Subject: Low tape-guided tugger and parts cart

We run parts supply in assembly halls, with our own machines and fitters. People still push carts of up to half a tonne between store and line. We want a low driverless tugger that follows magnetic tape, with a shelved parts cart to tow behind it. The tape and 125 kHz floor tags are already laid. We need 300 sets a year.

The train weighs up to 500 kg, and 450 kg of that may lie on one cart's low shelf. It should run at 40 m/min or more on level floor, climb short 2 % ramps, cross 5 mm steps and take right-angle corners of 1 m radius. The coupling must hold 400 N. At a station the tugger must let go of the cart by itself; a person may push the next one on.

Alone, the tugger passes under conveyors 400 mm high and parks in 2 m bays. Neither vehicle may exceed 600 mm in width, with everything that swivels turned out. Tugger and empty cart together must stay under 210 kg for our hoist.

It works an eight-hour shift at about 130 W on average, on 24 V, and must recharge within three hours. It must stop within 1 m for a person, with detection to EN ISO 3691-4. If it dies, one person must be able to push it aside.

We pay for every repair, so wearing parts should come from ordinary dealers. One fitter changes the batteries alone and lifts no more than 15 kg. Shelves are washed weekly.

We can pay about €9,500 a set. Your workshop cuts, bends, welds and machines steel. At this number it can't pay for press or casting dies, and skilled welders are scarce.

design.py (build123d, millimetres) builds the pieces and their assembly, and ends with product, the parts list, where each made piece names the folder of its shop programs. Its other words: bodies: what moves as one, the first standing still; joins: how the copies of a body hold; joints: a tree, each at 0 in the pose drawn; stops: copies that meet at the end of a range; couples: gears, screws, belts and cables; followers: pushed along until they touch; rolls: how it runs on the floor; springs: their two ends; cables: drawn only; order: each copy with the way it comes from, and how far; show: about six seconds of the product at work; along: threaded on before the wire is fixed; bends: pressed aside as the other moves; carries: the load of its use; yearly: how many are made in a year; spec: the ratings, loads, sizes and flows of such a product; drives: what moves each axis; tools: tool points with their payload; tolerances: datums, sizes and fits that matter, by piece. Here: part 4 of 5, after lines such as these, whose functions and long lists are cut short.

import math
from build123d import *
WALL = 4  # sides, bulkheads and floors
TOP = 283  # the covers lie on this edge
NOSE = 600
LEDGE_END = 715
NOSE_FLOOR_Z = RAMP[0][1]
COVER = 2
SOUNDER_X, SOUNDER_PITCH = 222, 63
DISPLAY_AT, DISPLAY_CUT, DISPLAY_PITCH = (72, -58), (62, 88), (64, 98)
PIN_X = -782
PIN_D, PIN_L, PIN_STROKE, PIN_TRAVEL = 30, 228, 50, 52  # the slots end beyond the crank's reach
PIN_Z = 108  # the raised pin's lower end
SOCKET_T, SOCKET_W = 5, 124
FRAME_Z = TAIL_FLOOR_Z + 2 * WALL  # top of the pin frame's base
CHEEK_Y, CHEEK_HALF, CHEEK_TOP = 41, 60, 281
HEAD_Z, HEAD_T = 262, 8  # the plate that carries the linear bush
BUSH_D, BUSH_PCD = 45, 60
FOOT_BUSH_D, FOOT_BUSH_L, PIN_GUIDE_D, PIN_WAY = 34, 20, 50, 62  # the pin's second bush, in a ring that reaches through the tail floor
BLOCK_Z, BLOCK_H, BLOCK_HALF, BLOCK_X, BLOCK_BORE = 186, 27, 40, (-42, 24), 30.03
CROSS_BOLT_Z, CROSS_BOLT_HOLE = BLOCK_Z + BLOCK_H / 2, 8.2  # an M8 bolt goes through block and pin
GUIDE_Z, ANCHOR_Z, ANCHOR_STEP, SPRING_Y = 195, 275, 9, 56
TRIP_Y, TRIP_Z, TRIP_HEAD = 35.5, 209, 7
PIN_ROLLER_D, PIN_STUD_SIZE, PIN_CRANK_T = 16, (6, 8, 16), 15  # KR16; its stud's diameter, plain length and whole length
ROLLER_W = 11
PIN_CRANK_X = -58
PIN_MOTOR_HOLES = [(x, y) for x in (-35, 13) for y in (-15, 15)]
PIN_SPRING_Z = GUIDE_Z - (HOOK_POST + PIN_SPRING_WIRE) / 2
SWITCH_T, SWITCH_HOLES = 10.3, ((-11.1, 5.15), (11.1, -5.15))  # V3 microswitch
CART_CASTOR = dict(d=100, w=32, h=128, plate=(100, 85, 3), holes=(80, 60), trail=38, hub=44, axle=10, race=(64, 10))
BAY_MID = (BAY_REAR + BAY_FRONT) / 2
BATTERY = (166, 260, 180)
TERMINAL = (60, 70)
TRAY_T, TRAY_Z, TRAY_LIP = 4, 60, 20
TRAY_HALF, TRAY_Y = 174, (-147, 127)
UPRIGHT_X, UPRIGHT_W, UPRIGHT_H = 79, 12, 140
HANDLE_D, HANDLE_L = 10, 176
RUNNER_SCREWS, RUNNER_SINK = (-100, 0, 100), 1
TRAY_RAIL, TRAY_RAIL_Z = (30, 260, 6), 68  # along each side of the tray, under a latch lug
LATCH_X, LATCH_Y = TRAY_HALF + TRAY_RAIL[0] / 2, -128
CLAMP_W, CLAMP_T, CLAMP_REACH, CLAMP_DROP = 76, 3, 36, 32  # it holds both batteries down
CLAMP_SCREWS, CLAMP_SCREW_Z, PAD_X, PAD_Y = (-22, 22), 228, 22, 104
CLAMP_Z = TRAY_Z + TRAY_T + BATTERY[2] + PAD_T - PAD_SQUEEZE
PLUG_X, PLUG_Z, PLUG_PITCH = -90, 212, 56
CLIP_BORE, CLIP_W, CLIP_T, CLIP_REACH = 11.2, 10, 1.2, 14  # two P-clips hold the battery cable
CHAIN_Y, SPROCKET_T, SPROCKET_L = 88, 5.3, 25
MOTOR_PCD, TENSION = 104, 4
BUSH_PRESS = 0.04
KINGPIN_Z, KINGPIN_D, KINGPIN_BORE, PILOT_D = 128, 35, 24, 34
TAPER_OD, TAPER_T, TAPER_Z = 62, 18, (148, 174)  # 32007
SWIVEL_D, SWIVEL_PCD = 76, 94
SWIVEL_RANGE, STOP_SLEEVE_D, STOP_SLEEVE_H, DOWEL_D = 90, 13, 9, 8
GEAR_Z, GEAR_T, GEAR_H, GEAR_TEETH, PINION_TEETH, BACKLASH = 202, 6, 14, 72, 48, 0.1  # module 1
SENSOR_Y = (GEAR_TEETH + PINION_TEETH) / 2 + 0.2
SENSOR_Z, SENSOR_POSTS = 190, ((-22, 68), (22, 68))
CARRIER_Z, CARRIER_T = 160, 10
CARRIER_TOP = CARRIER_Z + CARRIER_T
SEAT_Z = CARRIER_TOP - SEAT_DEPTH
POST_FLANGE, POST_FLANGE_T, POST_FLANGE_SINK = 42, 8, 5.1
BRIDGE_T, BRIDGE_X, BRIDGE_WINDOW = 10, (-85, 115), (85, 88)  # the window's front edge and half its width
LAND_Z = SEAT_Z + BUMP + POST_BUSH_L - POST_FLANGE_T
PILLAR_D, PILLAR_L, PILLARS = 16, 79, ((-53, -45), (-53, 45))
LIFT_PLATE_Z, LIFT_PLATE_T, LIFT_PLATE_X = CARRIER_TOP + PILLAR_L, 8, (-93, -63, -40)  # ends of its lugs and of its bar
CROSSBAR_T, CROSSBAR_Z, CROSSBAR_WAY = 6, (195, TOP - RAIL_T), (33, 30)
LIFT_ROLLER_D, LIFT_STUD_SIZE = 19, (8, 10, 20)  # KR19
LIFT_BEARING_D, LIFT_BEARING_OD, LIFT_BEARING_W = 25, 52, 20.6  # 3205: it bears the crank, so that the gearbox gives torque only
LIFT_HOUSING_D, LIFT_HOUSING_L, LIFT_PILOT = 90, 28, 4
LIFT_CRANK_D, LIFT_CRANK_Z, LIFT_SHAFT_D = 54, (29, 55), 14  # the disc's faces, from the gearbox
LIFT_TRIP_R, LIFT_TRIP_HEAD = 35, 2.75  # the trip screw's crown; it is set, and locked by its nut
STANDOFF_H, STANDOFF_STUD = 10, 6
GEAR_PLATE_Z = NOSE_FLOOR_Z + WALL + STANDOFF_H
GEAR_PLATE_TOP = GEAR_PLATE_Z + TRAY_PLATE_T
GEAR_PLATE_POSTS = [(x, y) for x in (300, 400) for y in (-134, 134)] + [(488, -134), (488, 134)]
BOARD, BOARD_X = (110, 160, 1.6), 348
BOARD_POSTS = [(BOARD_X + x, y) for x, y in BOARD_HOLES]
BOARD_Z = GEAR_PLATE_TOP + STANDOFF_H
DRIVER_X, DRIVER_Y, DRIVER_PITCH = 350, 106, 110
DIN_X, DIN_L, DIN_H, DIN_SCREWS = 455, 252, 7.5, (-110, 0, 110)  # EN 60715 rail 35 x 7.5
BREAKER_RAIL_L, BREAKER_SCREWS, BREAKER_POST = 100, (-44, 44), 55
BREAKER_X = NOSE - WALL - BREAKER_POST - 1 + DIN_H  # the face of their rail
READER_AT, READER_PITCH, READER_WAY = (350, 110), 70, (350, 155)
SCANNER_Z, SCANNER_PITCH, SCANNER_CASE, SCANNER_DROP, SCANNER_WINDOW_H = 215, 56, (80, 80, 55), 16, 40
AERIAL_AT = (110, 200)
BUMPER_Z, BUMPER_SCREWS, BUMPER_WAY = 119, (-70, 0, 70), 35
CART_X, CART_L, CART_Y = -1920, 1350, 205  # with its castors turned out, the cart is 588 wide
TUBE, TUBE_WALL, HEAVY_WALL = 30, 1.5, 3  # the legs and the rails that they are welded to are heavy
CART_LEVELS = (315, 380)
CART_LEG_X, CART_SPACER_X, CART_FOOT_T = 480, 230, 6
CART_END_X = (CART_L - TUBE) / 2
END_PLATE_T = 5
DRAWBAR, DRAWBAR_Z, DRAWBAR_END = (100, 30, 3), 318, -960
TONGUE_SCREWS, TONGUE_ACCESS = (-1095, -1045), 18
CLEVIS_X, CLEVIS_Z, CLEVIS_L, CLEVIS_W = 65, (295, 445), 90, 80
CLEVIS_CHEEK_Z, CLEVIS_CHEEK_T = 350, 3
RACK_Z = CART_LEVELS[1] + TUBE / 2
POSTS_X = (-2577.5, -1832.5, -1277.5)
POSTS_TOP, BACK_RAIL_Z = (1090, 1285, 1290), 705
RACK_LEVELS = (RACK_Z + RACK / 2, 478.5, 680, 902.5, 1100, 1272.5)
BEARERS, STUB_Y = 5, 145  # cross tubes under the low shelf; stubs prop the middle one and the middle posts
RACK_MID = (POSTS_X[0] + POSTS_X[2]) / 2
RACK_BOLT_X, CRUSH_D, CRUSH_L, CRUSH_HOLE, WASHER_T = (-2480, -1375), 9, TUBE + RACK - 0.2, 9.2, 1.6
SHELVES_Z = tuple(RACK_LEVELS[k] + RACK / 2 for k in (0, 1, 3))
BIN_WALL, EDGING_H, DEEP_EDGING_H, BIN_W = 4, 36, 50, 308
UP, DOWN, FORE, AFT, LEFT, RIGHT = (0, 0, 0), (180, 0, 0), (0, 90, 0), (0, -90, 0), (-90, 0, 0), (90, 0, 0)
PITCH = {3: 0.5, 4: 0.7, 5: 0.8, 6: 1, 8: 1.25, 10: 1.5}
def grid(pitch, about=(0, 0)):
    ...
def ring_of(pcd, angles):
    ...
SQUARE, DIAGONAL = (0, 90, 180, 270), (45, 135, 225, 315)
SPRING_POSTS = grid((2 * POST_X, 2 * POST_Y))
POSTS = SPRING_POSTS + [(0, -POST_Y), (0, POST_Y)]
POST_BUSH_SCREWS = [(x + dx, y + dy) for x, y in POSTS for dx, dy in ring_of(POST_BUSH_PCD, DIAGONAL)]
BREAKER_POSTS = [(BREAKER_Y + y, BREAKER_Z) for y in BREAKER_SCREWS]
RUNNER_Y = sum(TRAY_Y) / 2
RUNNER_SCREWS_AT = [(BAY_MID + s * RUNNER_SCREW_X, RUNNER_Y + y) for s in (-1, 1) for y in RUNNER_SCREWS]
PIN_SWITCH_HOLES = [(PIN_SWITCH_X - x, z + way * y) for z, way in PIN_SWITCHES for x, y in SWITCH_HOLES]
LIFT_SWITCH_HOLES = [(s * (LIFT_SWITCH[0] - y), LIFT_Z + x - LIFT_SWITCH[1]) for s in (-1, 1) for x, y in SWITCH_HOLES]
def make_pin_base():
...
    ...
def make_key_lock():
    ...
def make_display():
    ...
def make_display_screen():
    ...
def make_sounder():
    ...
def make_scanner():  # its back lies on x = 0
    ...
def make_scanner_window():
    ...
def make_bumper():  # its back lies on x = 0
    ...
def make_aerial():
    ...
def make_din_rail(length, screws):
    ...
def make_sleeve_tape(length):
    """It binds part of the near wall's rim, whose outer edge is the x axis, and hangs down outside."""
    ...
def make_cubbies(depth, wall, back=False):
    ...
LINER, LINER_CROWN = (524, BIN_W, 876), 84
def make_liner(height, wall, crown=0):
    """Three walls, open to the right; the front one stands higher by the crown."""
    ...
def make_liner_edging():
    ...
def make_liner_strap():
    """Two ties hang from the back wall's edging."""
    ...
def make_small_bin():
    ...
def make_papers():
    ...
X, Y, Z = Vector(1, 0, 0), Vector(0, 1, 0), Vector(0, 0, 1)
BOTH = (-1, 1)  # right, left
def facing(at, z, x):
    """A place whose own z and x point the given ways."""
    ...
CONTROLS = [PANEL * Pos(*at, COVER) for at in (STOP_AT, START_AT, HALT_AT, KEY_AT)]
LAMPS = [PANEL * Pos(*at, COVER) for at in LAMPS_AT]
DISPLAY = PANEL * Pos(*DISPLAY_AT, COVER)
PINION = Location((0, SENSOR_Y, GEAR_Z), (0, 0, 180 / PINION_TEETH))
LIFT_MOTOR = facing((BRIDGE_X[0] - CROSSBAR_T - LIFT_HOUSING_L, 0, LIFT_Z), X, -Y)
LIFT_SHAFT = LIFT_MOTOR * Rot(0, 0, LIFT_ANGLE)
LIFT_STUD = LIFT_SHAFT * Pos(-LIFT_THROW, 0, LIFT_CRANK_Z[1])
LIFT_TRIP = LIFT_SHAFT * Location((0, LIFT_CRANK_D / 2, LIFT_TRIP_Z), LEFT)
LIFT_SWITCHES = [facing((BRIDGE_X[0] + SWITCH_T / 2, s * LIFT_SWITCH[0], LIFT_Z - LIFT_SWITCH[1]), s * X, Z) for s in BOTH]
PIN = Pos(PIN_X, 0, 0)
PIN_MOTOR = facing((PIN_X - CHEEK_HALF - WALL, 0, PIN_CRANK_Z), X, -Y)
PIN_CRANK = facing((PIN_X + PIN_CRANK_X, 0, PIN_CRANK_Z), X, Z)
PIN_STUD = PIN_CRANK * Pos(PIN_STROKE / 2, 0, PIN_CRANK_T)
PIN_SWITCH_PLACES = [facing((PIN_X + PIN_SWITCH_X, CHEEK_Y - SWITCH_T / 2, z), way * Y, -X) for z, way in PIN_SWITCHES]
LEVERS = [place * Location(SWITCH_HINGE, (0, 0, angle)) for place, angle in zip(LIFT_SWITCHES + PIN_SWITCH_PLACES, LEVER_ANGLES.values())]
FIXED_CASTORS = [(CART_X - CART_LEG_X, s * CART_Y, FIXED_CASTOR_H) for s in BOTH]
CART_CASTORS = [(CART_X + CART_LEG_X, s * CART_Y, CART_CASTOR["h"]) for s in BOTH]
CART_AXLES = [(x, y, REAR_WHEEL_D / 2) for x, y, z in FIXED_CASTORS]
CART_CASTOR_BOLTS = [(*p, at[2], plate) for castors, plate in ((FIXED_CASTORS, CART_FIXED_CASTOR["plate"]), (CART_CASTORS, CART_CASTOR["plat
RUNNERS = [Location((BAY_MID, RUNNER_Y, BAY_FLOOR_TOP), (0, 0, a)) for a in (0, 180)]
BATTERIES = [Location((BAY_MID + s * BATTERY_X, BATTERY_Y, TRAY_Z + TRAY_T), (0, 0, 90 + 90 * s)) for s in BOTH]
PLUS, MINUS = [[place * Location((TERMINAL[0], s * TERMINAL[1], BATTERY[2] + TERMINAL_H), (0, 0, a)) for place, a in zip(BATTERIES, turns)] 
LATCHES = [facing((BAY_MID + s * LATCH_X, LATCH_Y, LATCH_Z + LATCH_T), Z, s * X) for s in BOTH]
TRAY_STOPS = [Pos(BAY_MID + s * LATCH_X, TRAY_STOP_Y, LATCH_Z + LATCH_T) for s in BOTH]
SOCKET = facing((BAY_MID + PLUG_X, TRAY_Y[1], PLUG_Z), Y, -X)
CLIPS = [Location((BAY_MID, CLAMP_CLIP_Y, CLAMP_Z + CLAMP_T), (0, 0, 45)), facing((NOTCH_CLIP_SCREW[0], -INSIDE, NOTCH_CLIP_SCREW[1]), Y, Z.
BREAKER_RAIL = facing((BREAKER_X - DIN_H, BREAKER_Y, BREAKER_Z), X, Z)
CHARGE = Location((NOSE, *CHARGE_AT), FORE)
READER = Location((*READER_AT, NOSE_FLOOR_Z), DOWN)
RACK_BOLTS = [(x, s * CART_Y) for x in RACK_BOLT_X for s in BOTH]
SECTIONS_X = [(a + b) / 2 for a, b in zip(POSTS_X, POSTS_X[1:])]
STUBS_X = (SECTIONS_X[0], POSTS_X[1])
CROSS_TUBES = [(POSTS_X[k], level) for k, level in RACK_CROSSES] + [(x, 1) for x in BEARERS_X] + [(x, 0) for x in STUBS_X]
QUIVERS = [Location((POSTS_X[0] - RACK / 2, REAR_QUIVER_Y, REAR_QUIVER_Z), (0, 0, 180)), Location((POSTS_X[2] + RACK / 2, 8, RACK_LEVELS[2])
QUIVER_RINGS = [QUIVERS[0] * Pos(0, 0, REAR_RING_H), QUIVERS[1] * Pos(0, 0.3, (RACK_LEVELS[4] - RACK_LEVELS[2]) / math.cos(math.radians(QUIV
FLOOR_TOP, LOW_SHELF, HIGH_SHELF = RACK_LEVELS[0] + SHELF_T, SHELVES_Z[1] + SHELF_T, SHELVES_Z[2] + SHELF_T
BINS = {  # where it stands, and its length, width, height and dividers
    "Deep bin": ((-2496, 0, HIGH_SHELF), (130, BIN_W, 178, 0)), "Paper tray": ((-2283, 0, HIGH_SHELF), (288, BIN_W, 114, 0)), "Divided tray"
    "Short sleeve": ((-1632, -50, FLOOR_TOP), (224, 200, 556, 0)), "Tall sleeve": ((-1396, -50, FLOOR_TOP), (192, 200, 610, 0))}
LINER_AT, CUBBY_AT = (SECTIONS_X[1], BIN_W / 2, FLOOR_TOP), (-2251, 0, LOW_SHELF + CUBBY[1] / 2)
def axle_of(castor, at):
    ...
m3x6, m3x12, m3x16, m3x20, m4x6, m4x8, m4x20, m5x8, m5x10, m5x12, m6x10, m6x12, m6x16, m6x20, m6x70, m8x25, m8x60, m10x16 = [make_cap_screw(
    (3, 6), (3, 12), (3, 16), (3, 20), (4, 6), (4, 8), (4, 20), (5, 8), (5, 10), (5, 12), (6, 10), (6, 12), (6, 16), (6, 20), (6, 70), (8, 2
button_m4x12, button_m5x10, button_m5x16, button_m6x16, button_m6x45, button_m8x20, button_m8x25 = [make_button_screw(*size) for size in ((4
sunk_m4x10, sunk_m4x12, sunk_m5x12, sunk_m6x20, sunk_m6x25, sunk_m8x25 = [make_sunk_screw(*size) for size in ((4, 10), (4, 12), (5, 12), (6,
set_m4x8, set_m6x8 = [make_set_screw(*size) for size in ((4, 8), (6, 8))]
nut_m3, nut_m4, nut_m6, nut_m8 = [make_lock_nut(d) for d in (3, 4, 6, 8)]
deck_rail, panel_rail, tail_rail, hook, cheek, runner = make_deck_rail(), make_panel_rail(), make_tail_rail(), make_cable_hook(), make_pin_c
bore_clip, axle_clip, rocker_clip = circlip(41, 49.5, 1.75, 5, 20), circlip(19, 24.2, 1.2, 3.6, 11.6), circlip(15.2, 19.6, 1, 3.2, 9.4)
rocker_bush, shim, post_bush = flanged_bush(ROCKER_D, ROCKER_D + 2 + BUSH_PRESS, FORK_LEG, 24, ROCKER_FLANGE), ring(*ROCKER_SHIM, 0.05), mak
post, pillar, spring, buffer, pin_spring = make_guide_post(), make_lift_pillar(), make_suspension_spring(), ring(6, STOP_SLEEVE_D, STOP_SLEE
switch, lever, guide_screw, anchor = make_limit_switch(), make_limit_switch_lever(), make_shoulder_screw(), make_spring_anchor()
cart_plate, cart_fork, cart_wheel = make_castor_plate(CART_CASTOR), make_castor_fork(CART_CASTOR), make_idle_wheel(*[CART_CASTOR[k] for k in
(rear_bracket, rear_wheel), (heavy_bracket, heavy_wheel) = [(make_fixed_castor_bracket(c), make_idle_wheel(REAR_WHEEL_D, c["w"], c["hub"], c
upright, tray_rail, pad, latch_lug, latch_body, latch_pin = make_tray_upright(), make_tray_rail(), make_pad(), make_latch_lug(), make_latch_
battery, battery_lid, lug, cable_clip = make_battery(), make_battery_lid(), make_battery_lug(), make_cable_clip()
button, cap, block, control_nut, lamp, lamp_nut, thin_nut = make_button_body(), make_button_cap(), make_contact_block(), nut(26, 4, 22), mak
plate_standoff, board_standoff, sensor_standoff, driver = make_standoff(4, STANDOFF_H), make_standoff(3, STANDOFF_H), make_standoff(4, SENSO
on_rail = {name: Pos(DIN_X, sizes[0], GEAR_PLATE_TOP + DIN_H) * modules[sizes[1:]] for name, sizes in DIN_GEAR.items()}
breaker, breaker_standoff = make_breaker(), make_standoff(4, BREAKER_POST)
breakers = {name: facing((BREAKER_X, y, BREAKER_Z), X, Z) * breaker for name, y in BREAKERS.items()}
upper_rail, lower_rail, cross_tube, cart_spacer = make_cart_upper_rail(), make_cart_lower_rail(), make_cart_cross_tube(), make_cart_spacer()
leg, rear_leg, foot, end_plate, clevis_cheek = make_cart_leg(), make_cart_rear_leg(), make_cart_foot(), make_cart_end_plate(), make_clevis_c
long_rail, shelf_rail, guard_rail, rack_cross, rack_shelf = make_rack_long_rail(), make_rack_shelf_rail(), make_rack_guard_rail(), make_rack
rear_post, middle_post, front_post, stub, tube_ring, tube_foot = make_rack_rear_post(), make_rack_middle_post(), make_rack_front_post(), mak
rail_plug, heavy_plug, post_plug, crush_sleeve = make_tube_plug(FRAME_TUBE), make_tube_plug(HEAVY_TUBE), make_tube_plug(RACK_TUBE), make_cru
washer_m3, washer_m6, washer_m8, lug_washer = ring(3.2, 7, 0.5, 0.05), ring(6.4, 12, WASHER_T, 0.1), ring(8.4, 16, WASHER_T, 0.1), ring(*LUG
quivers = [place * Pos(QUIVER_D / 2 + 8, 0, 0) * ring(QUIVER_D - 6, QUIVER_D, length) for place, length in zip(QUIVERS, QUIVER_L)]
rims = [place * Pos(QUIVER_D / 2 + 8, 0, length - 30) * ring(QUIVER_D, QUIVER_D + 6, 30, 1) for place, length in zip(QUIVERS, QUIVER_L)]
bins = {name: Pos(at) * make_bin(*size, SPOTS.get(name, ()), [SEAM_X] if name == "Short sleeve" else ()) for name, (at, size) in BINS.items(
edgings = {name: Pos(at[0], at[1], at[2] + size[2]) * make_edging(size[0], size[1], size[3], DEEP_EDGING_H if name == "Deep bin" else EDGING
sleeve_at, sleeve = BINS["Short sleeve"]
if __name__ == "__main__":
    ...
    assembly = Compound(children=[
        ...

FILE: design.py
        Pos(0, 0, TAPER_Z[1] + TAPER_T) * make_dust_cap(),  # Dust cap-1
        Pos(0, 0, TAPER_Z[1] + TAPER_T + 1) * make_kingpin_nut(),  # Kingpin nut-1
        *[Pos(x, y, CARRIER_Z - 8 - STOP_SLEEVE_H) * buffer for x, y in SWIVEL_STOPS],  # Swivel buffer
        *[Location((x, y, CARRIER_Z - 8 - STOP_SLEEVE_H), DOWN) * button_m6x16 for x, y in SWIVEL_STOPS],  # Buffer screw
        Pos(0, 0, GEAR_Z) * make_swivel_gear(),  # Swivel gear-1
        PINION * make_sensor_pinion(),  # Sensor pinion-1
        *[place * Location((d / 2, 0, (GEAR_T + GEAR_H) / 2), FORE) * set_m4x8 for place, d in ((Pos(0, 0, GEAR_Z), GEAR_HUB), (PINION, PINION_HUB))],  # Gear set screw
        Pos(0, 0, SENSOR_Z) * make_sensor_plate(),  # Sensor plate-1
        *[Pos(x, y, CARRIER_TOP) * sensor_standoff for x, y in SENSOR_POSTS],  # Sensor standoff
        *[Pos(x, y, SENSOR_Z + COVER) * m4x8 for x, y in SENSOR_POSTS],  # Sensor plate screw
        Pos(0, SENSOR_Y, SENSOR_Z) * make_potentiometer(),  # Steering potentiometer-1
        Pos(0, SENSOR_Y, SENSOR_Z) * make_potentiometer_shaft(),  # Potentiometer shaft-1
        Pos(0, SENSOR_Y, SENSOR_Z + COVER) * thin_nut,  # Potentiometer nut-1
        # Suspension and lift
        Pos(0, 0, CARRIER_Z) * make_carrier(),  # Carrier-1
        *[Pos(x, y, CARRIER_TOP) * m6x16 for x, y in ring_of(SWIVEL_PCD, DIAGONAL)],  # Kingpin housing screw
        *[Pos(x, y, SEAT_Z) * post for x, y in POSTS],  # Guide post
        *[Pos(x, y, CARRIER_TOP) * pillar for x, y in PILLARS],  # Lift pillar
        *[Location((x, y, CARRIER_Z), DOWN) * sunk_m8x25 for x, y in (*POSTS, *PILLARS)],  # Post screw
        *[Pos(x, y, SEAT_Z) * spring for x, y in SPRING_POSTS],  # Suspension spring
        *[Pos(x, y, LAND_Z) * post_bush for x, y in POSTS],  # Post bush
        *[Pos(x, y, LAND_Z + POST_FLANGE_T - POST_FLANGE_SINK) * m5x10 for x, y in POST_BUSH_SCREWS],  # Post bush screw
        Pos(0, 0, LIFT_PLATE_Z) * make_lift_plate(),  # Lift plate-1
        *[Pos(x, y, LIFT_PLATE_Z + LIFT_PLATE_T) * button_m8x20 for x, y in PILLARS],  # Lift plate screw
        LIFT_MOTOR * make_lift_gearmotor(),  # Lift gearmotor-1
        LIFT_SHAFT * make_lift_motor_shaft(),  # Lift motor shaft-1
        LIFT_MOTOR * make_lift_housing(),  # Lift housing-1
        LIFT_MOTOR * Pos(0, 0, LIFT_BEARING_Z[0]) * ring(34.6, LIFT_BEARING_OD, LIFT_BEARING_W),  # Lift bearing outer ring-1
        LIFT_MOTOR * Pos(0, 0, LIFT_BEARING_Z[0]) * ring(LIFT_BEARING_D, 34, LIFT_BEARING_W),  # Lift bearing inner ring-1
        LIFT_MOTOR * Pos(0, 0, LIFT_BEARING_Z[0] - 1.2) * circlip(LIFT_GROOVE[0], 29.6, 1.2, 4, 14.2),  # Lift circlip-1
        *[LIFT_MOTOR * Pos(x, y, LIFT_HOUSING_L + CROSSBAR_T) * button_m6x45 for x, y in LIFT_SCREWS],  # Lift motor screw
        LIFT_SHAFT * make_lift_crank(),  # Lift crank-1
        LIFT_TRIP * Pos(0, 0, LIFT_TRIP_R - LIFT_CRANK_D / 2 - LIFT_TRIP_HEAD) * button_m5x16,  # Lift trip screw-1
        LIFT_TRIP * nut(8, 2.5, 5),  # Lift trip nut-1
        LIFT_STUD * make_roller_stud(LIFT_STUD_SIZE, LIFT_ROLLER_D),  # Lift roller stud-1
        LIFT_STUD * Pos(0, 0, 0.6) * ring(LIFT_STUD_SIZE[0] + 2.06, LIFT_ROLLER_D, ROLLER_W),  # Lift roller-1
        *[place * switch for place in LIFT_SWITCHES + PIN_SWITCH_PLACES],  # Limit switch
        *[place * lever for place in LEVERS],  # Limit switch lever
        *[Location((BRIDGE_X[0] + SWITCH_T, y, z), FORE) * m3x16 for y, z in LIFT_SWITCH_HOLES],  # Lift switch screw
        # Tow pin module
        PIN * Pos(0, 0, FRAME_Z) * make_pin_base(),  # Pin base-1
        PIN * Pos(0, 0, FRAME_Z - WALL - FOOT_BUSH_L) * make_pin_guide(),  # Pin guide-1
        PIN * Pos(0, 0, FRAME_Z - WALL - FOOT_BUSH_L) * ring(PIN_D + 0.08, FOOT_BUSH_D + BUSH_PRESS, FOOT_BUSH_L, 0.4),  # Pin foot bush-1
        *[PIN * Pos(0, y, 0) * cheek for y in (-CHEEK_Y, CHEEK_Y + WALL)],  # Pin cheek
        PIN * Pos(0, 0, HEAD_Z) * make_pin_head_plate(),  # Pin head plate-1
        PIN * Pos(-CHEEK_HALF, 0, 0) * make_pin_motor_wall(),  # Pin motor wall-1
        PIN * Pos(0, 0, HEAD_Z + HEAD_T) * make_linear_bush(),  # Linear bush-1
        *[PIN * Pos(x, y, HEAD_Z + HEAD_T + 3.9) * m6x12 for x, y in ring_of(BUSH_PCD, DIAGONAL)],  # Bush screw
        PIN * Pos(0, 0, PIN_Z) * make_tow_pin(),  # Tow pin-1
        PIN * Pos(0, 0, BLOCK_Z) * make_pin_block(),  # Pin block-1
        PIN * Location((BLOCK_X[1], 0, CROSS_BOLT_Z), FORE) * m8x60,  # Pin cross bolt, thread lock
        PIN * Location((BLOCK_X[1], TRIP_Y, TRIP_Z), FORE) * m4x8,  # Pin trip screw-1
        *[facing((PIN_X, s * BLOCK_HALF, GUIDE_Z), s * Y, X) * guide_screw for s in BOTH],  # Pin guide screw
        *[facing((PIN_X, s * (CHEEK_Y + WALL), ANCHOR_Z), s * Y, X) * anchor for s in BOTH],  # Spring anchor
        *[Pos(PIN_X, s * SPRING_Y, PIN_SPRING_Z) * pin_spring for s in BOTH],  # Pin spring
        PIN_MOTOR * make_pin_gearmotor(),  # Pin gearmotor-1
        PIN_CRANK * Pos(0, 0, -CHEEK_HALF - WALL - PIN_CRANK_X) * make_pin_motor_shaft(),  # Pin motor shaft-1
        *[PIN_MOTOR * Pos(x, y, WALL) * sunk_m4x10 for x, y in PIN_MOTOR_HOLES],  # Pin motor screw
        PIN_CRANK * make_pin_crank(),  # Pin crank-1
        PIN_CRANK * Location((0, 11, 5), LEFT) * set_m4x8,  # Crank set screw-1
        PIN_STUD * make_roller_stud(PIN_STUD_SIZE, PIN_ROLLER_D),  # Pin roller stud-1
        PIN_STUD * Pos(0, 0, 0.6) * ring(PIN_STUD_SIZE[0] + 2.06, PIN_ROLLER_D, ROLLER_W),  # Pin roller-1
        *[PIN * Location((x, CHEEK_Y + WALL, z), LEFT) * washer_m3 for x, z in PIN_SWITCH_HOLES],  # Pin switch washer
        *[PIN * Location((x, CHEEK_Y + WALL + 0.5, z), LEFT) * m3x20 for x, z in PIN_SWITCH_HOLES],  # Pin switch screw
        *[PIN * Location((x, CHEEK_Y - SWITCH_T, z), RIGHT) * nut_m3 for x, z in PIN_SWITCH_HOLES],  # Pin switch nut
        # Battery tray
        *[place * runner for place in RUNNERS],  # Tray runner
        *[Pos(x, y, TRAY_Z - RUNNER_SINK) * sunk_m4x12 for x, y in RUNNER_SCREWS_AT],  # Runner screw, thread lock
        Pos(BAY_MID, 0, TRAY_Z) * make_battery_tray(),  # Battery tray-1
        *[Pos(BAY_MID + s * UPRIGHT_X, TRAY_Y[0] - UPRIGHT_W / 2, TRAY_Z + TRAY_T + UPRIGHT_H / 2) * upright for s in BOTH],  # Tray upright
        Location((BAY_MID, TRAY_Y[0] - UPRIGHT_W - HANDLE_D / 2, TRAY_Z + TRAY_T + UPRIGHT_H - 0.7 * HANDLE_D), FORE) * make_tray_handle(),  # Tray handle-1
        *[Pos(BAY_MID + s * LATCH_X, RUNNER_Y, TRAY_RAIL_Z) * tray_rail for s in BOTH],  # Tray rail
        *[place * latch_body for place in LATCHES],  # Latch body
        *[place * latch_pin for place in LATCHES],  # Latch pin
        *[place * washer_m8 for place in TRAY_STOPS],  # Tray stop washer
        *[place * Pos(0, 0, WASHER_T) * m8x25 for place in TRAY_STOPS],  # Tray stop screw
        *[place * battery for place in BATTERIES],  # Battery
        *[place * Pos(0, 0, BATTERY[2]) * battery_lid for place in BATTERIES],  # Battery lid
        PLUS[0] * make_fuse_holder(),  # Fuse holder-1
        PLUS[1] * lug,  # Plus terminal-1
        *[place * lug for place in MINUS],  # Minus terminal
        *[place * Pos(0, 0, 3) * m6x10 for place in PLUS + MINUS],  # Terminal screw
        Pos(BAY_MID, 0, 0) * make_battery_clamp(),  # Battery clamp-1
        *[Pos(BAY_MID + s * PAD_X, PAD_Y, CLAMP_Z) * pad for s in BOTH],  # Clamp pad
        *[Location((BAY_MID + x, TRAY_Y[1] + CLAMP_T, CLAMP_SCREW_Z), LEFT) * m5x8 for x in CLAMP_SCREWS],  # Clamp screw
        SOCKET * make_battery_plug(),  # Battery plug-1
        SOCKET * make_battery_socket(),  # Battery socket-1
        *[place * Pos(s * pitch / 2, 0, 4) * m4x8 for place, pitch in ((SOCKET, PLUG_PITCH), (READER, READER_PITCH)) for s in BOTH],  # Ear screw
        *[place * cable_clip for place in CLIPS],  # Cable clip
        *[place * Pos(0, 0, 2 * CLIP_T) * m4x6 for place in CLIPS],  # Clip screw
        # Electrics
        *[Pos(x, y, NOSE_FLOOR_Z + WALL) * plate_standoff for x, y in GEAR_PLATE_POSTS],  # Plate standoff
        Pos(0, 0, GEAR_PLATE_Z) * make_electrical_plate(),  # Electrical plate-1
        *[Pos(x, y, GEAR_PLATE_TOP) * m4x8 for x, y in GEAR_PLATE_POSTS],  # Electrical plate screw
        *[Pos(x, y, GEAR_PLATE_TOP) * board_standoff for x, y in BOARD_POSTS],  # Board standoff
        Pos(BOARD_X, 0, BOARD_Z) * make_controller_board(),  # Controller board-1
        *[Pos(x, y, BOARD_Z + BOARD[2]) * m3x6 for x, y in BOARD_POSTS],  # Board screw
        *[facing((DRIVER_X, s * DRIVER_Y, GEAR_PLATE_TOP), Z, -s * X) * driver for s in BOTH],  # Motor driver
        *[Pos(x, y, GEAR_PLATE_TOP + 3) * m4x8 for x, y in grid((DRIVER_PITCH, 2 * DRIVER_Y), (DRIVER_X, 0))],  # Driver screw, thread lock
        Pos(DIN_X, 0, GEAR_PLATE_TOP) * make_din_rail(DIN_L, DIN_SCREWS),  # Mounting rail-1
        *[Pos(DIN_X, y, GEAR_PLATE_TOP + 1) * m4x8 for y in DIN_SCREWS],  # Mounting rail screw, thread lock
        on_rail["Terminal block-1"],  # Terminal block-1

        on_rail["Inrush limiter-1"],  # Inrush limiter-1
        on_rail["Contactor-1"],  # Contactor-1
        on_rail["Contactor-2"],  # Contactor-2
        on_rail["Safety relay-1"],  # Safety relay-1
        on_rail["Converter-1"],  # Converter-1
        on_rail["Radio modem-1"],  # Radio modem-1
        *[Location((NOSE - WALL, y, z), AFT) * breaker_standoff for y, z in BREAKER_POSTS],  # Breaker standoff
        BREAKER_RAIL * make_din_rail(BREAKER_RAIL_L, BREAKER_SCREWS),  # Breaker rail-1
        *[Location((BREAKER_X - DIN_H, y, z), AFT) * m4x8 for y, z in BREAKER_POSTS],  # Breaker rail screw
        breakers["Main breaker"],  # Main breaker-1
        breakers["Drive breaker"],  # Drive breaker-1
        breakers["Auxiliary breaker"],  # Auxiliary breaker-1
        breakers["Control breaker"],  # Control breaker-1
        CHARGE * make_charging_socket(),  # Charging socket-1
        READER * eared_block(READER_BODY, READER_PITCH),  # Marker reader-1
        Pos(NOSE, 0, SCANNER_Z) * make_scanner(),  # Obstacle scanner-1
        Pos(NOSE, 0, SCANNER_Z) * make_scanner_window(),  # Scanner window-1
        *[Location((NOSE - WALL, s * SCANNER_PITCH / 2, SCANNER_Z), AFT) * m5x10 for s in BOTH],  # Scanner screw
        Location((NOSE, *AERIAL_AT), FORE) * make_aerial(),  # Aerial-1
        Location((NOSE - WALL, *AERIAL_AT), AFT) * thin_nut,  # Aerial nut-1
        Pos(LEDGE_END, 0, BUMPER_Z) * make_bumper(),  # Bumper-1
        *[Location((LEDGE_END - WALL, y, BUMPER_Z), AFT) * m5x10 for y in BUMPER_SCREWS],  # Bumper screw
        Pos(SOUNDER_X, 0, TOP) * make_sounder(),  # Sounder-1
        *[Pos(x, y, TOP + COVER) * button_m4x12 for x, y in grid((SOUNDER_PITCH, SOUNDER_PITCH), (SOUNDER_X, 0))],  # Sounder screw
        *[Location((x, y, TOP - 3), DOWN) * nut_m4 for x, y in grid((SOUNDER_PITCH, SOUNDER_PITCH), (SOUNDER_X, 0))],  # Sounder nut
        CONTROLS[0] * make_stop_body(),  # Emergency stop-1
        CONTROLS[0] * make_stop_head(),  # Emergency stop head-1
        *[place * button for place in CONTROLS[1:3]],  # Push button
        *[place * cap for place in CONTROLS[1:3]],  # Push button cap
        CONTROLS[3] * button,  # Key switch-1
        CONTROLS[3] * make_key_lock(),  # Key switch lock-1
        *[place * Pos(0, 0, -thick - 4) * control_nut for place, thick in [*[(place, COVER) for place in CONTROLS], (CHARGE, WALL)]],  # Control nut
        CONTROLS[0] * block,  # Emergency stop contacts-1
        *[place * block for place in CONTROLS[1:3]],  # Push button contacts
        CONTROLS[3] * block,  # Key switch contacts-1
        *[place * lamp for place in LAMPS],  # Status lamp
        *[place * Pos(0, 0, -COVER - 3) * lamp_nut for place in LAMPS],  # Lamp nut
        DISPLAY * make_display(),  # Display-1
        DISPLAY * make_display_screen(),  # Display screen-1
        *[DISPLAY * Pos(x, y, 4) * m3x12 for x, y in grid(DISPLAY_PITCH)],  # Display screw
        *[DISPLAY * Location((x, y, -COVER), DOWN) * nut_m3 for x, y in grid(DISPLAY_PITCH)],  # Display nut
        # Cart
        *[Pos(CART_X, s * CART_Y, CART_LEVELS[0]) * lower_rail for s in BOTH],  # Cart lower rail
        *[Pos(CART_X, s * CART_Y, CART_LEVELS[1]) * upper_rail for s in BOTH],  # Cart upper rail
        *[facing((CART_X + s * x, 0, CART_LEVELS[level]), Z, Y) * cross_tube for s in BOTH for x, level in ((CART_END_X, 0), (CART_END_X, 1), (CART_LEG_X, 0))],  # Cart cross tube
        *[Location((CART_X + s * x, side * CART_Y, sum(CART_LEVELS) / 2), FORE) * cart_spacer for side in BOTH for s in BOTH for x in (CART_END_X, CART_LEG_X, CART_SPACER_X)],  # Cart spacer
        *[Location((x, y, LEG_TOP - LEG_L / 2), FORE) * leg for x, y, z in CART_CASTORS],  # Cart leg
        *[Location((x, y, LEG_TOP - REAR_LEG_L / 2), FORE) * rear_leg for x, y, z in FIXED_CASTORS],  # Cart rear leg
        *[Pos(at) * foot for at in FIXED_CASTORS + CART_CASTORS],  # Cart foot
        *[facing((CART_X + s * CART_L / 2, 0, sum(CART_LEVELS) / 2), Z, s * X) * end_plate for s in BOTH],  # Cart end plate
        Location() * make_drawbar_bracket(),  # Drawbar bracket-1
        Location((HINGE_X, 0, HINGE_Z), LEFT) * make_drawbar_pin(),  # Drawbar pin-1
        *[facing((HINGE_X, s * HINGE_CLIP, HINGE_Z), s * Y, X) * rocker_clip for s in BOTH],  # Drawbar circlip
        Pos(BUFFER_X, 0, BUFFER_Z) * make_drawbar_buffer(),  # Drawbar buffer-1
        Pos(BUFFER_X, 0, BUFFER_Z) * make_buffer_stud(),  # Buffer stud-1
        Location((BUFFER_X, 0, BUFFER_Z - SOCKET_T), DOWN) * nut_m6,  # Buffer nut-1
        Pos(DRAWBAR_X + DRAWBAR_L / 2, 0, DRAWBAR_Z + DRAWBAR[1] / 2) * make_drawbar(),  # Drawbar-1
        Pos(PIN_X, 0, DRAWBAR_Z) * make_drawbar_tongue(),  # Drawbar tongue-1
        *[Pos(x, 0, DRAWBAR_Z + DRAWBAR[2]) * m10x16 for x in TONGUE_SCREWS],  # Tongue screw, thread lock
        Location((DRAWBAR_END, 0, DRAWBAR_Z + DRAWBAR[1] / 2), FORE) * Rot(0, 0, 90) * make_tube_plug(DRAWBAR),  # Drawbar plug-1
        *[facing((CART_X + s * CART_L / 2, side * CART_Y, CART_LEVELS[0]), s * X, Y) * heavy_plug for s in BOTH for side in BOTH],  # Lower rail plug
        *[facing((CART_X + s * CART_L / 2, side * CART_Y, CART_LEVELS[1]), s * X, Y) * rail_plug for s in BOTH for side in BOTH],  # Rail plug
        Pos(CART_X - CART_L / 2 - END_PLATE_T, 0, 0) * make_cart_clevis(),  # Cart clevis-1
        *[Pos(CART_X - CART_L / 2 - END_PLATE_T, y, 0) * clevis_cheek for y in (-CLEVIS_W / 2, CLEVIS_W / 2 + CLEVIS_CHEEK_T)],  # Clevis cheek
        Pos(CART_X - CART_L / 2 - END_PLATE_T - CLEVIS_X, 0, CLEVIS_Z[1]) * make_drop_pin(),  # Drop pin-1
        *[Pos(at) * cart_plate for at in CART_CASTORS],  # Cart castor plate
        *[Pos(at) * cart_fork for at in CART_CASTORS],  # Cart castor fork
        *[Location(axle_of(CART_CASTOR, at), LEFT) * cart_wheel for at in CART_CASTORS],  # Cart castor wheel
        *[Pos(at) * heavy_bracket for at in FIXED_CASTORS],  # Cart fixed castor bracket
        *[Location(at, LEFT) * heavy_wheel for at in CART_AXLES],  # Cart fixed castor wheel
        *[Pos(x, y, z + CART_FOOT_T) * button_m8x25 for x, y, z, plate in CART_CASTOR_BOLTS[:8]],  # Cart fixed castor bolt
        *[Pos(x, y, z + CART_FOOT_T) * button_m8x20 for x, y, z, plate in CART_CASTOR_BOLTS[8:]],  # Cart castor bolt
        *[Location((x, y, z - plate), DOWN) * nut_m8 for x, y, z, plate in CART_CASTOR_BOLTS],  # Cart castor nut
        *[Pos(RACK_MID, s * CART_Y, z) * long_rail for z in RACK_LEVELS[:2] for s in BOTH],  # Rack long rail
        *[Pos(SECTIONS_X[0], s * CART_Y, z) * shelf_rail for s, z in ((-1, RACK_LEVELS[3]), (1, RACK_LEVELS[3]), (1, BACK_RAIL_Z))],  # Rack shelf rail
        *[Pos(SECTIONS_X[1], s * CART_Y, RACK_LEVELS[level]) * guard_rail for s, level in ((-1, 2), (1, 2), (1, 5))],  # Rack guard rail
        *[facing((x, 0, RACK_LEVELS[level]), Z, Y) * rack_cross for x, level in CROSS_TUBES],  # Rack cross tube
        *[Location((x, s * STUB_Y, sum(RACK_LEVELS[:2]) / 2), FORE) * stub for x in STUBS_X for s in BOTH],  # Rack stub
        *[Location((POSTS_X[0], s * CART_Y, POSTS_Z[0] + POSTS_L[0] / 2), FORE) * rear_post for s in BOTH],  # Rack rear post
        *[Location((POSTS_X[1], s * CART_Y, POSTS_Z[1] + POSTS_L[1] / 2), FORE) * middle_post for s in BOTH],  # Rack middle post
        *[Location((POSTS_X[2], s * CART_Y, POSTS_Z[2] + POSTS_L[2] / 2), FORE) * front_post for s in BOTH],  # Rack front post
        *[Pos(SECTIONS_X[0], 0, z) * rack_shelf for z in SHELVES_Z[1:]],  # Rack shelf
        Pos(SECTIONS_X[1], 0, RACK_LEVELS[0]) * make_rack_floor(),  # Rack floor-1
        *[place * tube_foot for place in QUIVERS],  # Tube foot
        *[place * tube_ring for place in QUIVER_RINGS],  # Tube ring
        *[Pos(x, s * CART_Y, top) * post_plug for x, top in zip(POSTS_X, POSTS_TOP) for s in BOTH],  # Post plug
        *[Pos(x, y, RACK_Z - TUBE + CRUSH_L / 2) * crush_sleeve for x, y in RACK_BOLTS],  # Crush sleeve
        *[Pos(x, y, z) * washer_m6 for z in (RACK_Z - TUBE - WASHER_T, SHELVES_Z[0]) for x, y in RACK_BOLTS],  # Rack washer
        *[Location((x, y, RACK_Z - TUBE - WASHER_T), DOWN) * m6x70 for x, y in RACK_BOLTS],  # Rack bolt
        *[Pos(x, y, SHELVES_Z[0] + WASHER_T) * nut_m6 for x, y in RACK_BOLTS],  # Rack nut
        quivers[0],  # Short card tube-1
        rims[0],  # Short card tube rim-1
        quivers[1],  # Card tube-1
        rims[1],  # Card tube rim-1
        bins["Deep bin"],  # Deep bin-1
        edgings["Deep bin"],  # Deep bin edging-1
        bins["Paper tray"],  # Paper tray-1
        edgings["Paper tray"],  # Paper tray edging-1
        Pos(BINS["Paper tray"][0]) * Pos(0, 0, BIN_WALL) * make_papers(),  # Papers-1
        bins["Divided tray"],  # Divided tray-1
        edgings["Divided tray"],  # Divided tray edging-1
        bins["Short sleeve"],  # Short sleeve-1
        Pos(sleeve_at) * Pos(0, -sleeve[1] / 2, sleeve[2]) * make_sleeve_tape(sleeve[0]),  # Short sleeve edging-1
        bins["Tall sleeve"],  # Tall sleeve-1
        edgings["Tall sleeve"],  # Tall sleeve edging-1
        Pos(LINER_AT) * make_liner(LINER[2], BIN_WALL, LINER_CROWN),  # Liner-1
        Pos(LINER_AT) * make_liner_edging(),  # Liner edging-1
        Pos(LINER_AT) * make_liner_strap(),  # Liner strap-1
        Pos(CUBBY_AT) * Pos(0, EDGING_H / 2, 0) * make_cubbies(BIN_W - EDGING_H, BIN_WALL, True),  # Cubbies-1
        Pos(CUBBY_AT) * Pos(0, (EDGING_H - BIN_W) / 2, 0) * make_cubbies(EDGING_H, 14),  # Cubby edging-1
        Pos(-1892, -44, LOW_SHELF) * make_small_bin(),  # Small bin-1
    ])


# ---------------------------------------------------------------- The product

WHITE, BLACK, ZINC, BLACKENED, STAINLESS = "#e9e8e2 paint", "black paint", "zinc steel", "blackened steel", "stainless steel"
MILD, C45, SHAFT, ALUMINIUM, ACETAL = "mild steel S235", "steel C45", "hardened shaft steel", "aluminium 6061-T6", "acetal (POM)"
CHASSIS = ["Left side plate", "Right side plate", "Tail bulkhead", "Middle bulkhead", "Front bulkhead", "Nose wall", "Tail floor", "Bay floor", "Channel wall", "Nose floor", "Bridge", "Lift crossbar", "Deck rail", "Panel rail", "Tail rail",
           "Tail rib", "Cable hook", "Scanner hood"]
CART_FRAME = {"Cart lower rail": 2, "Cart upper rail": 2, "Cart cross tube": 6, "Cart spacer": 12, "Cart leg": 2, "Cart rear leg": 2, "Cart foot": 4, "Cart end plate": 2, "Drawbar bracket": 1, "Cart clevis": 1, "Clevis cheek": 2}
CART_RACK = {"Rack long rail": 4, "Rack shelf rail": 3, "Rack guard rail": 3, "Rack cross tube": len(CROSS_TUBES), "Rack stub": 4, "Rack rear post": 2, "Rack middle post": 2, "Rack front post": 2,
             "Rack shelf": 2, "Rack floor": 1, "Tube foot": 2, "Tube ring": 2}
MADE = [  # material, finish, pieces
    (MILD, WHITE, [*CHASSIS, "Latch lug", "Deck cover", "Control panel", "Tail lid", "Socket base", "Socket mouth", "Socket keeper", "Battery tray", "Tray upright", "Tray handle", "Tray rail", "Drawbar", "Drawbar tongue", *CART_FRAME]),
    (MILD, BLACK, ["Drive side plate", "Drive cross plate", "Chain shroud", "Chain guard", "Carrier", "Pin base", "Pin guide", "Pin cheek", "Pin head plate", "Pin motor wall", "Battery clamp"]),
    ("wear steel 450 HB", BLACK, ["Lift plate"]),
    (MILD, ZINC, ["Dust cap", "Sensor plate", "Electrical plate", "Pin crank", "Lift pillar"]),
    (C45, BLACKENED, ["Axle housing", "Axle", "Bearing spacer", "Rocker pin", "Kingpin", "Cone spacer", "Kingpin housing", "Lift crank"]),
    (C45, ZINC, ["Hub cap", "Socket collar", "Drawbar pin"]),
    (SHAFT, "chrome", ["Guide post", "Tow pin"]),
    (ALUMINIUM, "aluminium", ["Swivel fork", "Pin block", "Lift housing"]),
    ("aluminium 5052-H32", "aluminium", ["Guide bracket"]),
    (ACETAL, "black plastic", ["Tray runner", "Swivel gear", "Sensor pinion"]),
    (ACETAL, "white plastic", ["Socket funnel"]),
    ("spring steel", "steel", ["Suspension spring", "Pin spring"]),
    ("FR4", "green plastic", ["Controller board"]),
    ("stainless steel 304", STAINLESS, [*CART_RACK, "Crush sleeve"])]
STANDARD = {  # but for the terminals, screws and roller studs in tapped metal are fitted with medium thread lock
    "ISO4762 M3x6": ["Board screw"], "ISO4762 M3x12": ["Display screw"], "ISO4762 M3x16": ["Lift switch screw"], "ISO4762 M3x20": ["Pin switch screw"], "ISO4762 M4x6": ["Clip screw"], "ISO4762 M4x20": ["Guide sensor screw"],
    "ISO4762 M4x8": ["Sensor plate screw", "Pin trip screw", "Ear screw", "Electrical plate screw", "Driver screw, thread lock", "Mounting rail screw, thread lock", "Breaker rail screw"], "ISO4762 M5x10": ["Scanner screw", "Bumper screw", "Post bush screw"],
    "ISO4762 M5x8": ["Clamp screw"], "ISO4762 M5x12": ["Guard screw, thread lock"], "ISO4762 M6x10": ["Rocker stop screw", "Terminal screw"], "ISO4762 M6x12": ["Bush screw"],
    "ISO4762 M6x16": ["Axle housing screw", "Kingpin housing screw", "Lug screw, thread lock"], "ISO4762 M6x20": ["Gearhead screw"], "ISO4762 M6x70": ["Rack bolt"], "ISO4762 M10x16": ["Tongue screw, thread lock"], "ISO7089 M3": ["Pin switch washer"], "ISO7089 M6": ["Rack washer"],
    "ISO4762 M8x25": ["Tray stop screw"], "ISO4762 M8x60": ["Pin cross bolt, thread lock"], "ISO7089 M8": ["Tray stop washer"], "ISO7380 M5x16": ["Lift trip screw"], "ISO4035 M5": ["Lift trip nut"],
    "ISO7380 M4x12": ["Sounder screw"], "ISO7380 M5x10": ["Cover screw, thread lock"], "ISO7380 M6x16": ["Buffer screw"], "ISO7380 M6x45": ["Lift motor screw"],
    "ISO7380 M8x20": ["Nose castor bolt", "Cart castor bolt", "Wheel screw, thread lock", "Lift plate screw"], "ISO7380 M8x25": ["Rear castor bolt", "Cart fixed castor bolt"],
    "ISO10642 M4x10": ["Pin motor screw"], "ISO10642 M4x12": ["Runner screw, thread lock"], "ISO10642 M5x12": ["Collar screw, thread lock"], "ISO10642 M6x20": ["Funnel screw"],
    "ISO10642 M6x25": ["Kingpin screw"], "ISO10642 M8x25": ["Post screw"], "ISO4035 M10": ["Detent nut"], "FOOT 20x5": ["Clamp pad"],
    "ISO4026 M4x8": ["Gear set screw", "Crank set screw"], "ISO4026 M6x8": ["Sprocket set screw"],
    "ISO10511 M3": ["Pin switch nut", "Display nut"], "ISO10511 M4": ["Sounder nut", "Guide sensor nut"], "ISO7040 M6": ["Rack nut", "Buffer nut"], "ISO7040 M8": ["Nose castor nut", "Rear castor nut", "Cart castor nut"],
    "ISO4035 M8x0.75": ["Potentiometer nut", "Aerial nut"], "ISO2338 8x20": ["Stop dowel"], "BEARING 6204": ["Axle bearing outer ring", "Axle bearing inner ring"]}


def thread(d, start, end, male=False, pitch=0, at=(0, 0)):
    return [{"male": male, "d": d, "pitch": pitch or PITCH[d], "from": [*at, start], "to": [*at, end]}]


def threads_at(d, points, depth, top=0):
    return [t for at in points for t in thread(d, top, top - depth, at=at)]


def threads_along_x(d, points, start, end):
    return [{"male": False, "d": d, "pitch": PITCH[d], "from": [start, y, z], "to": [end, y, z]} for y, z in points]


def part(bought, material, finish, grams, **more):
    return {"bought": bought, "material": material, "finish": finish, "grams": grams, **more}


def roller_stud(unit, stud, grams):
    d, plain, length = stud
    return part(unit, "steel", "steel", grams, threads=thread(d, -plain, -length, True))


def standoff(d, length, grams):
    return part(f"hexagon standoff M{d} x {length}, male and female", "brass", "nickel", grams, threads=thread(d, 0, -STANDOFF_STUD, True) + thread(d, length, length - 2 * d))


def load(what, finish, grams, material="PP"):
    return part(what, material, finish, grams, prop=True)


DRIVE = "brushless gear motor 24 V 100 W, 90 mm frame, gearhead 30:1, output 7.6 N m at 100 rpm, Hall encoder, spring-applied brake with a latching hand release and its switch"
LIFT_DRIVE = "worm gear motor 24 V 40 W, 10 rpm, 20 N m, self-locking, suppressed, shaft 14 mm"
PIN_DRIVE = "worm gear motor 24 V 10 rpm, 3.5 N m, 58 x 40, self-locking, suppressed, shaft 8 mm"
DRIVE_WHEEL = "drive wheel 150 x 40, rubber tread on a steel centre, 100 kg, bore 20 H7 with keyway, hub 40 long"
NOSE_UNIT, CART_UNIT = "plate swivel castor 75 x 25, polyurethane tread, 75 kg", "plate swivel castor 100 x 32, polyurethane tread, 150 kg"
REAR_UNIT, HEAVY_UNIT = "plate fixed castor 100 x 32, polyurethane tread, 150 kg", "heavy plate fixed castor 100 x 40, polyurethane tread on an aluminium centre, ball bearings, 300 kg"
TAPER, PLUNGER = "taper roller bearing 32007, 35 x 62 x 18", "index plunger M10x1 with knob and rest position, pin 5"
CELLS = "lithium iron phosphate battery 12.8 V 60 Ah, for series use, built-in BMS with protection, balancing and thermistor, 60 A discharge, 30 A charge, with carrying strap"
DETENT_UNIT = "ball plunger M10 x 19, slot, steel, 20 to 40 N"
LIFT_BEARING, BUFFER = "double-row angular contact ball bearing 3205 2RS, 25 x 52 x 20.6", "rubber buffer 25 x 20, one stud M6 x 18, 130 N/mm"
LIFT_FOLLOWER, PIN_FOLLOWER = "cam follower KR19, stud 8 x 20, M8", "cam follower KR16, stud 6 x 16, M6"
STOP, PUSH, KEY = "emergency stop button 22 mm, 40 mm head with guard collar, two NC contacts, 24 V 6 A", "flush push button 22 mm, 24 V 6 A", "key switch 22 mm, two positions, 24 V 6 A"
SWITCH, POT = "microswitch V3 with a 28 mm hinge lever, pretravel 4, overtravel 1.6, sealed, with lead, 5 A", "rotary potentiometer 24 mm, 10k linear, conductive plastic, round shaft 25, M8"
SCANNER, SCREEN = "safety laser scanner 24 V 4 W, PL d, protective field to 3 m, 180 degrees, 70 ms, two OSSD outputs and two PNP warning outputs", "colour display 3.5 inch, 24 V 2 W, RS-485"
GREEN, TAPE, DARK, GREY = "#14745a plastic", "#1c1c22 plastic", "black plastic", "grey plastic"
CONTROL_THREAD = thread(22, -0.5, -9, True, 1.5)
BOUGHT = {
    "Side plug": part("hole plug 30 mm", "PA6", DARK, 3, flexible=True),
    "Deck plug": part("hole plug 20 mm", "PA6", GREY, 2, flexible=True),
    "Grommet": part("rubber grommet 28 x 34 x 4", "rubber", "black rubber", 5), "Lead grommet": part("rubber grommet 8 x 12 x 4", "rubber", "black rubber", 1),
    "Notch grommet": part("grommet strip for a 4 mm edge, 125 long", "rubber", "black rubber", 3),
    "Cable clip": part("nylon P-clip 11 mm, 10 wide, M4", "PA6", DARK, 1, flexible=True), "Lug washer": part("hardened clamping washer DIN 6340 M6, 17 x 3", "steel", BLACKENED, 4.6),
    "Rail plug": part("ribbed tube insert 30 x 30", "LDPE", "white plastic", 3), "Lower rail plug": part("ribbed tube insert 30 x 30 for a 3 mm wall", "LDPE", "white plastic", 3),
    "Drawbar plug": part("ribbed tube insert 100 x 30", "LDPE", "white plastic", 10), "Post plug": part("ribbed tube insert 25 x 25", "LDPE", GREY, 2),
    "Nose castor plate": part(NOSE_UNIT, ZINC, ZINC, 153), "Nose castor fork": part(NOSE_UNIT, ZINC, ZINC, 194), "Nose castor wheel": part(NOSE_UNIT, "TPU", "#26262a plastic", 87),
    "Cart castor plate": part(CART_UNIT, ZINC, ZINC, 295), "Cart castor fork": part(CART_UNIT, ZINC, ZINC, 304), "Cart castor wheel": part(CART_UNIT, "TPU", "#5c6670 plastic", 198),
    "Rear castor bracket": part(REAR_UNIT, ZINC, ZINC, 334), "Rear castor wheel": part(REAR_UNIT, "TPU", "#b9b49c plastic", 256),
    "Cart fixed castor bracket": part(HEAVY_UNIT, ZINC, ZINC, 550), "Cart fixed castor wheel": part(HEAVY_UNIT, "TPU", "#5c6670 plastic", 450),
    "Housing circlip": part("internal circlip DIN 472 47", "spring steel", BLACKENED, 7, flexible=True),
    "Axle circlip": part("external circlip DIN 471 20", "spring steel", BLACKENED, 1.4, flexible=True),
    "Rocker circlip": part("external circlip DIN 471 16", "spring steel", BLACKENED, 0.8, flexible=True),
    "Drawbar circlip": part("external circlip DIN 471 16", "spring steel", BLACKENED, 0.8, flexible=True),
    "Lift circlip": part("external circlip DIN 471 25", "spring steel", BLACKENED, 1.9, flexible=True),
    "Rocker shim": part("shim ring 16 x 22 x 1, steel, DIN 988", "steel", "steel", 1.4),
    "Axle key": part("parallel key DIN 6885 A 6 x 6 x 56", C45, "steel", 15),
    "Wheel hub": part(DRIVE_WHEEL, "steel", BLACKENED, 2370), "Tyre": part(DRIVE_WHEEL, "rubber", "#d9d3b8 rubber", 230),
    "Wheel sprocket": part("sprocket 06B-1, 15 teeth, bore 20 with keyway", C45, BLACKENED, 140),
    "Motor sprocket": part("sprocket 06B-1, 15 teeth, bore 15 with keyway", C45, BLACKENED, 165, threads=threads_along_x(6, [(0, SPROCKET_L / 2)], 17, 9.8)),
    "Chain": part("roller chain 06B-1, simplex, 38 pitches", "steel", "steel", 148),
    "Drive gearhead": part(DRIVE, "aluminium", BLACK, 1350, threads=threads_at(6, ring_of(MOTOR_PCD, DIAGONAL), 14)),
    "Drive motor": part(DRIVE, "aluminium", BLACK, 1200), "Drive brake": part(DRIVE, "steel", BLACK, 550), "Brake lever": part(DRIVE, "steel", ZINC, 50),
    "Drive output shaft": part(DRIVE, "steel", "steel", 100),
    "Guide sensor": part("magnetic guide sensor 24 V, 16 points, 180 mm, RS-485", "aluminium", "#2a4f9c plastic", 130),
    "Thrust washer": part("composite thrust washer 62 x 90 x 2", "steel", "dark grey paint", 50),
    "Rocker bush": part("flanged composite dry bush 16 x 18 x 12", "bronze", "bronze", 6),
    "Post bush": part("long linear ball bush with square flange LMK20LUU, 20 x 32 x 80, 1400 N", "steel", "steel", 260),
    "Pin foot bush": part("wrapped composite bush 30 x 34 x 20", "bronze", "bronze", 30),
    "Lift bearing outer ring": part(LIFT_BEARING, "steel", "steel", 125), "Lift bearing inner ring": part(LIFT_BEARING, "steel", "steel", 55),
    "Detent body": part(DETENT_UNIT, "steel", BLACKENED, 8.9, threads=thread(BALL_PLUNGER_D, 0, -BALL_PLUNGER_L, True)), "Detent ball": part(DETENT_UNIT, "steel", "steel", 0.9),
    "Drawbar buffer": part(BUFFER, "rubber", "black rubber", 10), "Buffer stud": part(BUFFER, ZINC, ZINC, 11, threads=thread(6, 0, -18, True)),
    "Kingpin seal": part("shaft seal 45 x 62 x 7", "rubber NBR", "black rubber", 13),
    "Kingpin bearing cup": part(TAPER, "steel", "steel", 75), "Kingpin bearing cone": part(TAPER, "steel", "steel", 150),
    "Kingpin nut": part("self-locking bearing nut KM7, M35 x 1.5", "steel", BLACKENED, 68, threads=thread(KINGPIN_D, 0, 8, pitch=1.5)),
    "Swivel buffer": part("polyurethane buffer sleeve 6 x 13 x 9", "TPU", "#c98a2b plastic", 1),
    "Sensor standoff": standoff(4, SENSOR_Z - CARRIER_TOP, 6), "Plate standoff": standoff(4, STANDOFF_H, 3), "Board standoff": standoff(3, STANDOFF_H, 2), "Breaker standoff": standoff(4, BREAKER_POST, 19),
    "Steering potentiometer": part(POT, "steel", ZINC, 15, threads=thread(8, 0.5, 8, True, 0.75)), "Potentiometer shaft": part(POT, "steel", "steel", 7),
    "Lift gearmotor": part(LIFT_DRIVE, "aluminium", "dark grey paint", 1500, threads=threads_at(6, LIFT_SCREWS, 12)), "Lift motor shaft": part(LIFT_DRIVE, "steel", "steel", 80),
    "Lift roller stud": roller_stud(LIFT_FOLLOWER, LIFT_STUD_SIZE, 15), "Lift roller": part(LIFT_FOLLOWER, "steel", "steel", 17),
    "Pin roller stud": roller_stud(PIN_FOLLOWER, PIN_STUD_SIZE, 7), "Pin roller": part(PIN_FOLLOWER, "steel", "steel", 12),
    "Limit switch": part(SWITCH, "PBT", DARK, 8), "Limit switch lever": part(SWITCH, "stainless spring steel 301", STAINLESS, 0.6),
    "Linear bush": part("flanged linear ball bush LMF30UU", "steel", "steel", 560),
    "Pin guide screw": part("shoulder screw ISO 7379 8 x 30, M6", "steel", BLACKENED, 19, threads=thread(6, -1, -11, True)),
    "Spring anchor": part("spring anchor post M4, neck 8 x 22", "steel", ZINC, 11, threads=thread(4, 0, -WALL, True)),
    "Pin gearmotor": part(PIN_DRIVE, "zinc", ZINC, 390, threads=threads_at(4, PIN_MOTOR_HOLES, 7)), "Pin motor shaft": part(PIN_DRIVE, "steel", "steel", 17),
    "Latch body": part(PLUNGER, ZINC, ZINC, 10, threads=thread(10, -1, -PLUNGER_THREAD, True, 1)), "Latch pin": part(PLUNGER, "steel", DARK, 10),
    "Battery": part(CELLS, "ABS", "#8f939b plastic", 7500), "Battery lid": part(CELLS, "ABS", "#22232c plastic", 500, threads=threads_at(6, [(TERMINAL[0], s * TERMINAL[1]) for s in BOTH], 8, TERMINAL_H)),
    "Plus terminal": part("shrouded battery lug M6, 6 mm2, red", "copper", "#c0281e plastic", 14), "Minus terminal": part("shrouded battery lug M6, 6 mm2, black", "copper", DARK, 14),
    "Fuse holder": part("battery-pole fuse holder M6 with MIDI fuse 50 A 32 V, red cover", "PA6", "#c0281e plastic", 45),
    "Battery plug": part("battery plug, 2 poles, 50 A, shrouded, with side entry and two catches", "PC", GREY, 55), "Battery socket": part("battery socket, 2 poles, 50 A, touch-proof", "PC", GREY, 55),
    "Charging socket": part("charging socket 22 mm with flap, 24 V 25 A, touch-proof, with a drive interlock contact", "PA6", DARK, 35, threads=CONTROL_THREAD),
    "Motor driver": part("brushless motor driver 24 V, 10 A, 20 A peak, CAN, with a potential-free brake contact on its own supply terminal", "aluminium", BLACK, 300),
    "Mounting rail": part("top-hat rail EN 60715 35 x 7.5, 252 long", ZINC, ZINC, 90), "Breaker rail": part("top-hat rail EN 60715 35 x 7.5, 100 long", ZINC, ZINC, 36),
    "Main breaker": part("DC circuit breaker 32 A", "PA6", "white plastic", 110), "Drive breaker": part("DC circuit breaker 20 A", "PA6", "white plastic", 110),
    "Auxiliary breaker": part("DC circuit breaker 6 A", "PA6", "white plastic", 110), "Control breaker": part("DC circuit breaker 4 A", "PA6", "white plastic", 110),
    "Contactor": part("contactor 32 A DC, two poles, with mirror contact, suppressed coil 24 V DC", "PA6", GREY, 420), "Inrush limiter": part("DC inrush current limiter 24 V 20 A, precharge resistor with bypass", "PA6", GREY, 80),
    "Terminal block": part("distribution terminal block 60 A, two poles and two through ways, 16 clamps", "PA6", "#2a4f9c plastic", 120),
    "Safety relay": part("configurable safety relay 24 V, PL e, four two-channel inputs for contacts, OSSDs or an 8k2 edge, two outputs, feedback loop, timed and manual reset, plug-in terminals", "PA6", "#e2b714 plastic", 260),
    "Converter": part("stabilised DC-DC converter 24 V to 24 V, 60 W, plug-in terminals", "PC", GREY, 220),
    "Radio modem": part("radio modem 433 MHz, 24 V, RS-485, with aerial socket", "PC", DARK, 120),
    "Marker reader": part("RFID marker reader 125 kHz, 24 V, RS-485", "ABS", DARK, 60),
    "Obstacle scanner": part(SCANNER, "PC", DARK, 680, threads=threads_along_x(5, [(s * SCANNER_PITCH / 2, 0) for s in BOTH], 0, 10)), "Scanner window": part(SCANNER, "PC", "#3a1216 plastic", 120),
    "Aerial": part("outside stub antenna on a panel connector, with its coaxial lead", "TPE", DARK, 18, threads=thread(8, -0.5, -12, True, 0.75)),
    "Bumper": part("safety edge 22 x 26 on its carrier, 326 long, 24 V, 8k2 end resistor", "rubber EPDM", "black rubber", 220, threads=threads_along_x(5, [(y, 0) for y in BUMPER_SCREWS], 0, 8)),
    "Sounder": part("melody sounder 24 V 3 W, 78 mm", "ABS", DARK, 130),
    "Emergency stop": part(STOP, "PA6", "#d8d8d0 plastic", 28, threads=CONTROL_THREAD), "Emergency stop head": part(STOP, "PA6", "#d42a2a plastic", 14),
    "Push button": part(PUSH, "PA6", DARK, 14, threads=CONTROL_THREAD), "Push button cap": part(PUSH, "PA6", "#1d2a22 plastic", 4),
    "Key switch": part(KEY, "PA6", DARK, 14, threads=CONTROL_THREAD), "Key switch lock": part(KEY, "zinc", "nickel", 30),
    "Control nut": part("fixing ring M22 x 1.5", "PA6", GREY, 4, threads=thread(22, 0, 4, pitch=1.5)),
    "Emergency stop contacts": part(STOP, "PA6", GREY, 28), "Push button contacts": part(PUSH, "PA6", GREY, 28), "Key switch contacts": part(KEY, "PA6", GREY, 28),
    "Status lamp": part("LED pilot lamp 16 mm, 24 V", "PC", "#5a5f5a plastic", 9, threads=thread(16, -0.5, -12, True, 1)), "Lamp nut": part("panel nut M16 x 1", "brass", "nickel", 3, threads=thread(16, 0, 3, pitch=1)),
    "Display": part(SCREEN, "ABS", "#b4b6b8 plastic", 200), "Display screen": part(SCREEN, "glass", "#dfe6ea plastic", 20),
    "Drop pin": part("headed drop pin 16 x 170", C45, BLACKENED, 360),
    "Short card tube": load("card tube 64 x 490", "#8a5a36 paint", 200, "card"), "Short card tube rim": load("card tube 64 x 490", TAPE, 15),
    "Card tube": load("card tube 64 x 560", "#8a5a36 paint", 230, "card"), "Card tube rim": load("card tube 64 x 560", TAPE, 15),
    "Deep bin": load("deep bin of corrugated board", GREEN, 220), "Deep bin edging": load("deep bin of corrugated board", TAPE, 20),
    "Paper tray": load("tray of corrugated board", GREEN, 240), "Paper tray edging": load("tray of corrugated board", TAPE, 25), "Papers": load("pile of bagged labels", "white plastic", 1200, "paper"),
    "Divided tray": load("divided tray of corrugated board", GREEN, 300), "Divided tray edging": load("divided tray of corrugated board", TAPE, 35),
    "Short sleeve": load("short sleeve of corrugated board", GREEN, 500), "Short sleeve edging": load("short sleeve of corrugated board", TAPE, 8),
    "Tall sleeve": load("tall sleeve of corrugated board", GREEN, 500), "Tall sleeve edging": load("tall sleeve of corrugated board", TAPE, 20),

    "Liner": load("liner of corrugated board", GREEN, 950), "Liner edging": load("liner of corrugated board", TAPE, 25), "Liner strap": load("liner of corrugated board", "#9c3a34 plastic", 15),
    "Cubbies": load("six cubbies of corrugated board", "#0f4a3c plastic", 950), "Cubby edging": load("six cubbies of corrugated board", TAPE, 90), "Small bin": load("open-fronted bin 84 x 220 x 110", "#1f4fb0 plastic", 150)}


def copies(name, last, first=1):
    return [f"{name}-{k}" for k in range(first, last + 1)]


def numbered(k, *names):
    """The k-th copy of each piece."""
    return [f"{name}-{k}" for name in names]


def every(counts):
    return [copy for name, count in counts.items() for copy in copies(name, count)]


def joined(how, one, others):
    return [[one, other, how] for other in others]


def pairs(how, ones, others):
    return [[one, other, how] for one, other in zip(ones, others)]


def put(what, *path):
    """A step of the assembly: from one way, or along a path of several moves."""
    step = {"put": [what] if isinstance(what, str) else what}
    if len(path) == 1:
        return {**step, "from": list(path[0].normalized()), "travel": round(max(path[0].length, 80))}
    return {**step, "path": [list(move) for move in path]} if path else step


def one_by_one(names, way):
    return [put(name, way) for name in names]


def group(name, way, *steps):
    return [{"group": name, "steps": list(steps)}, put("@" + name, *way)]


def hinge(name, on, at, axis, moves=None, **more):
    return {"name": name, "type": "hinge", "on": on, "moves": moves or name, "at": list(at), "axis": list(axis), **more}
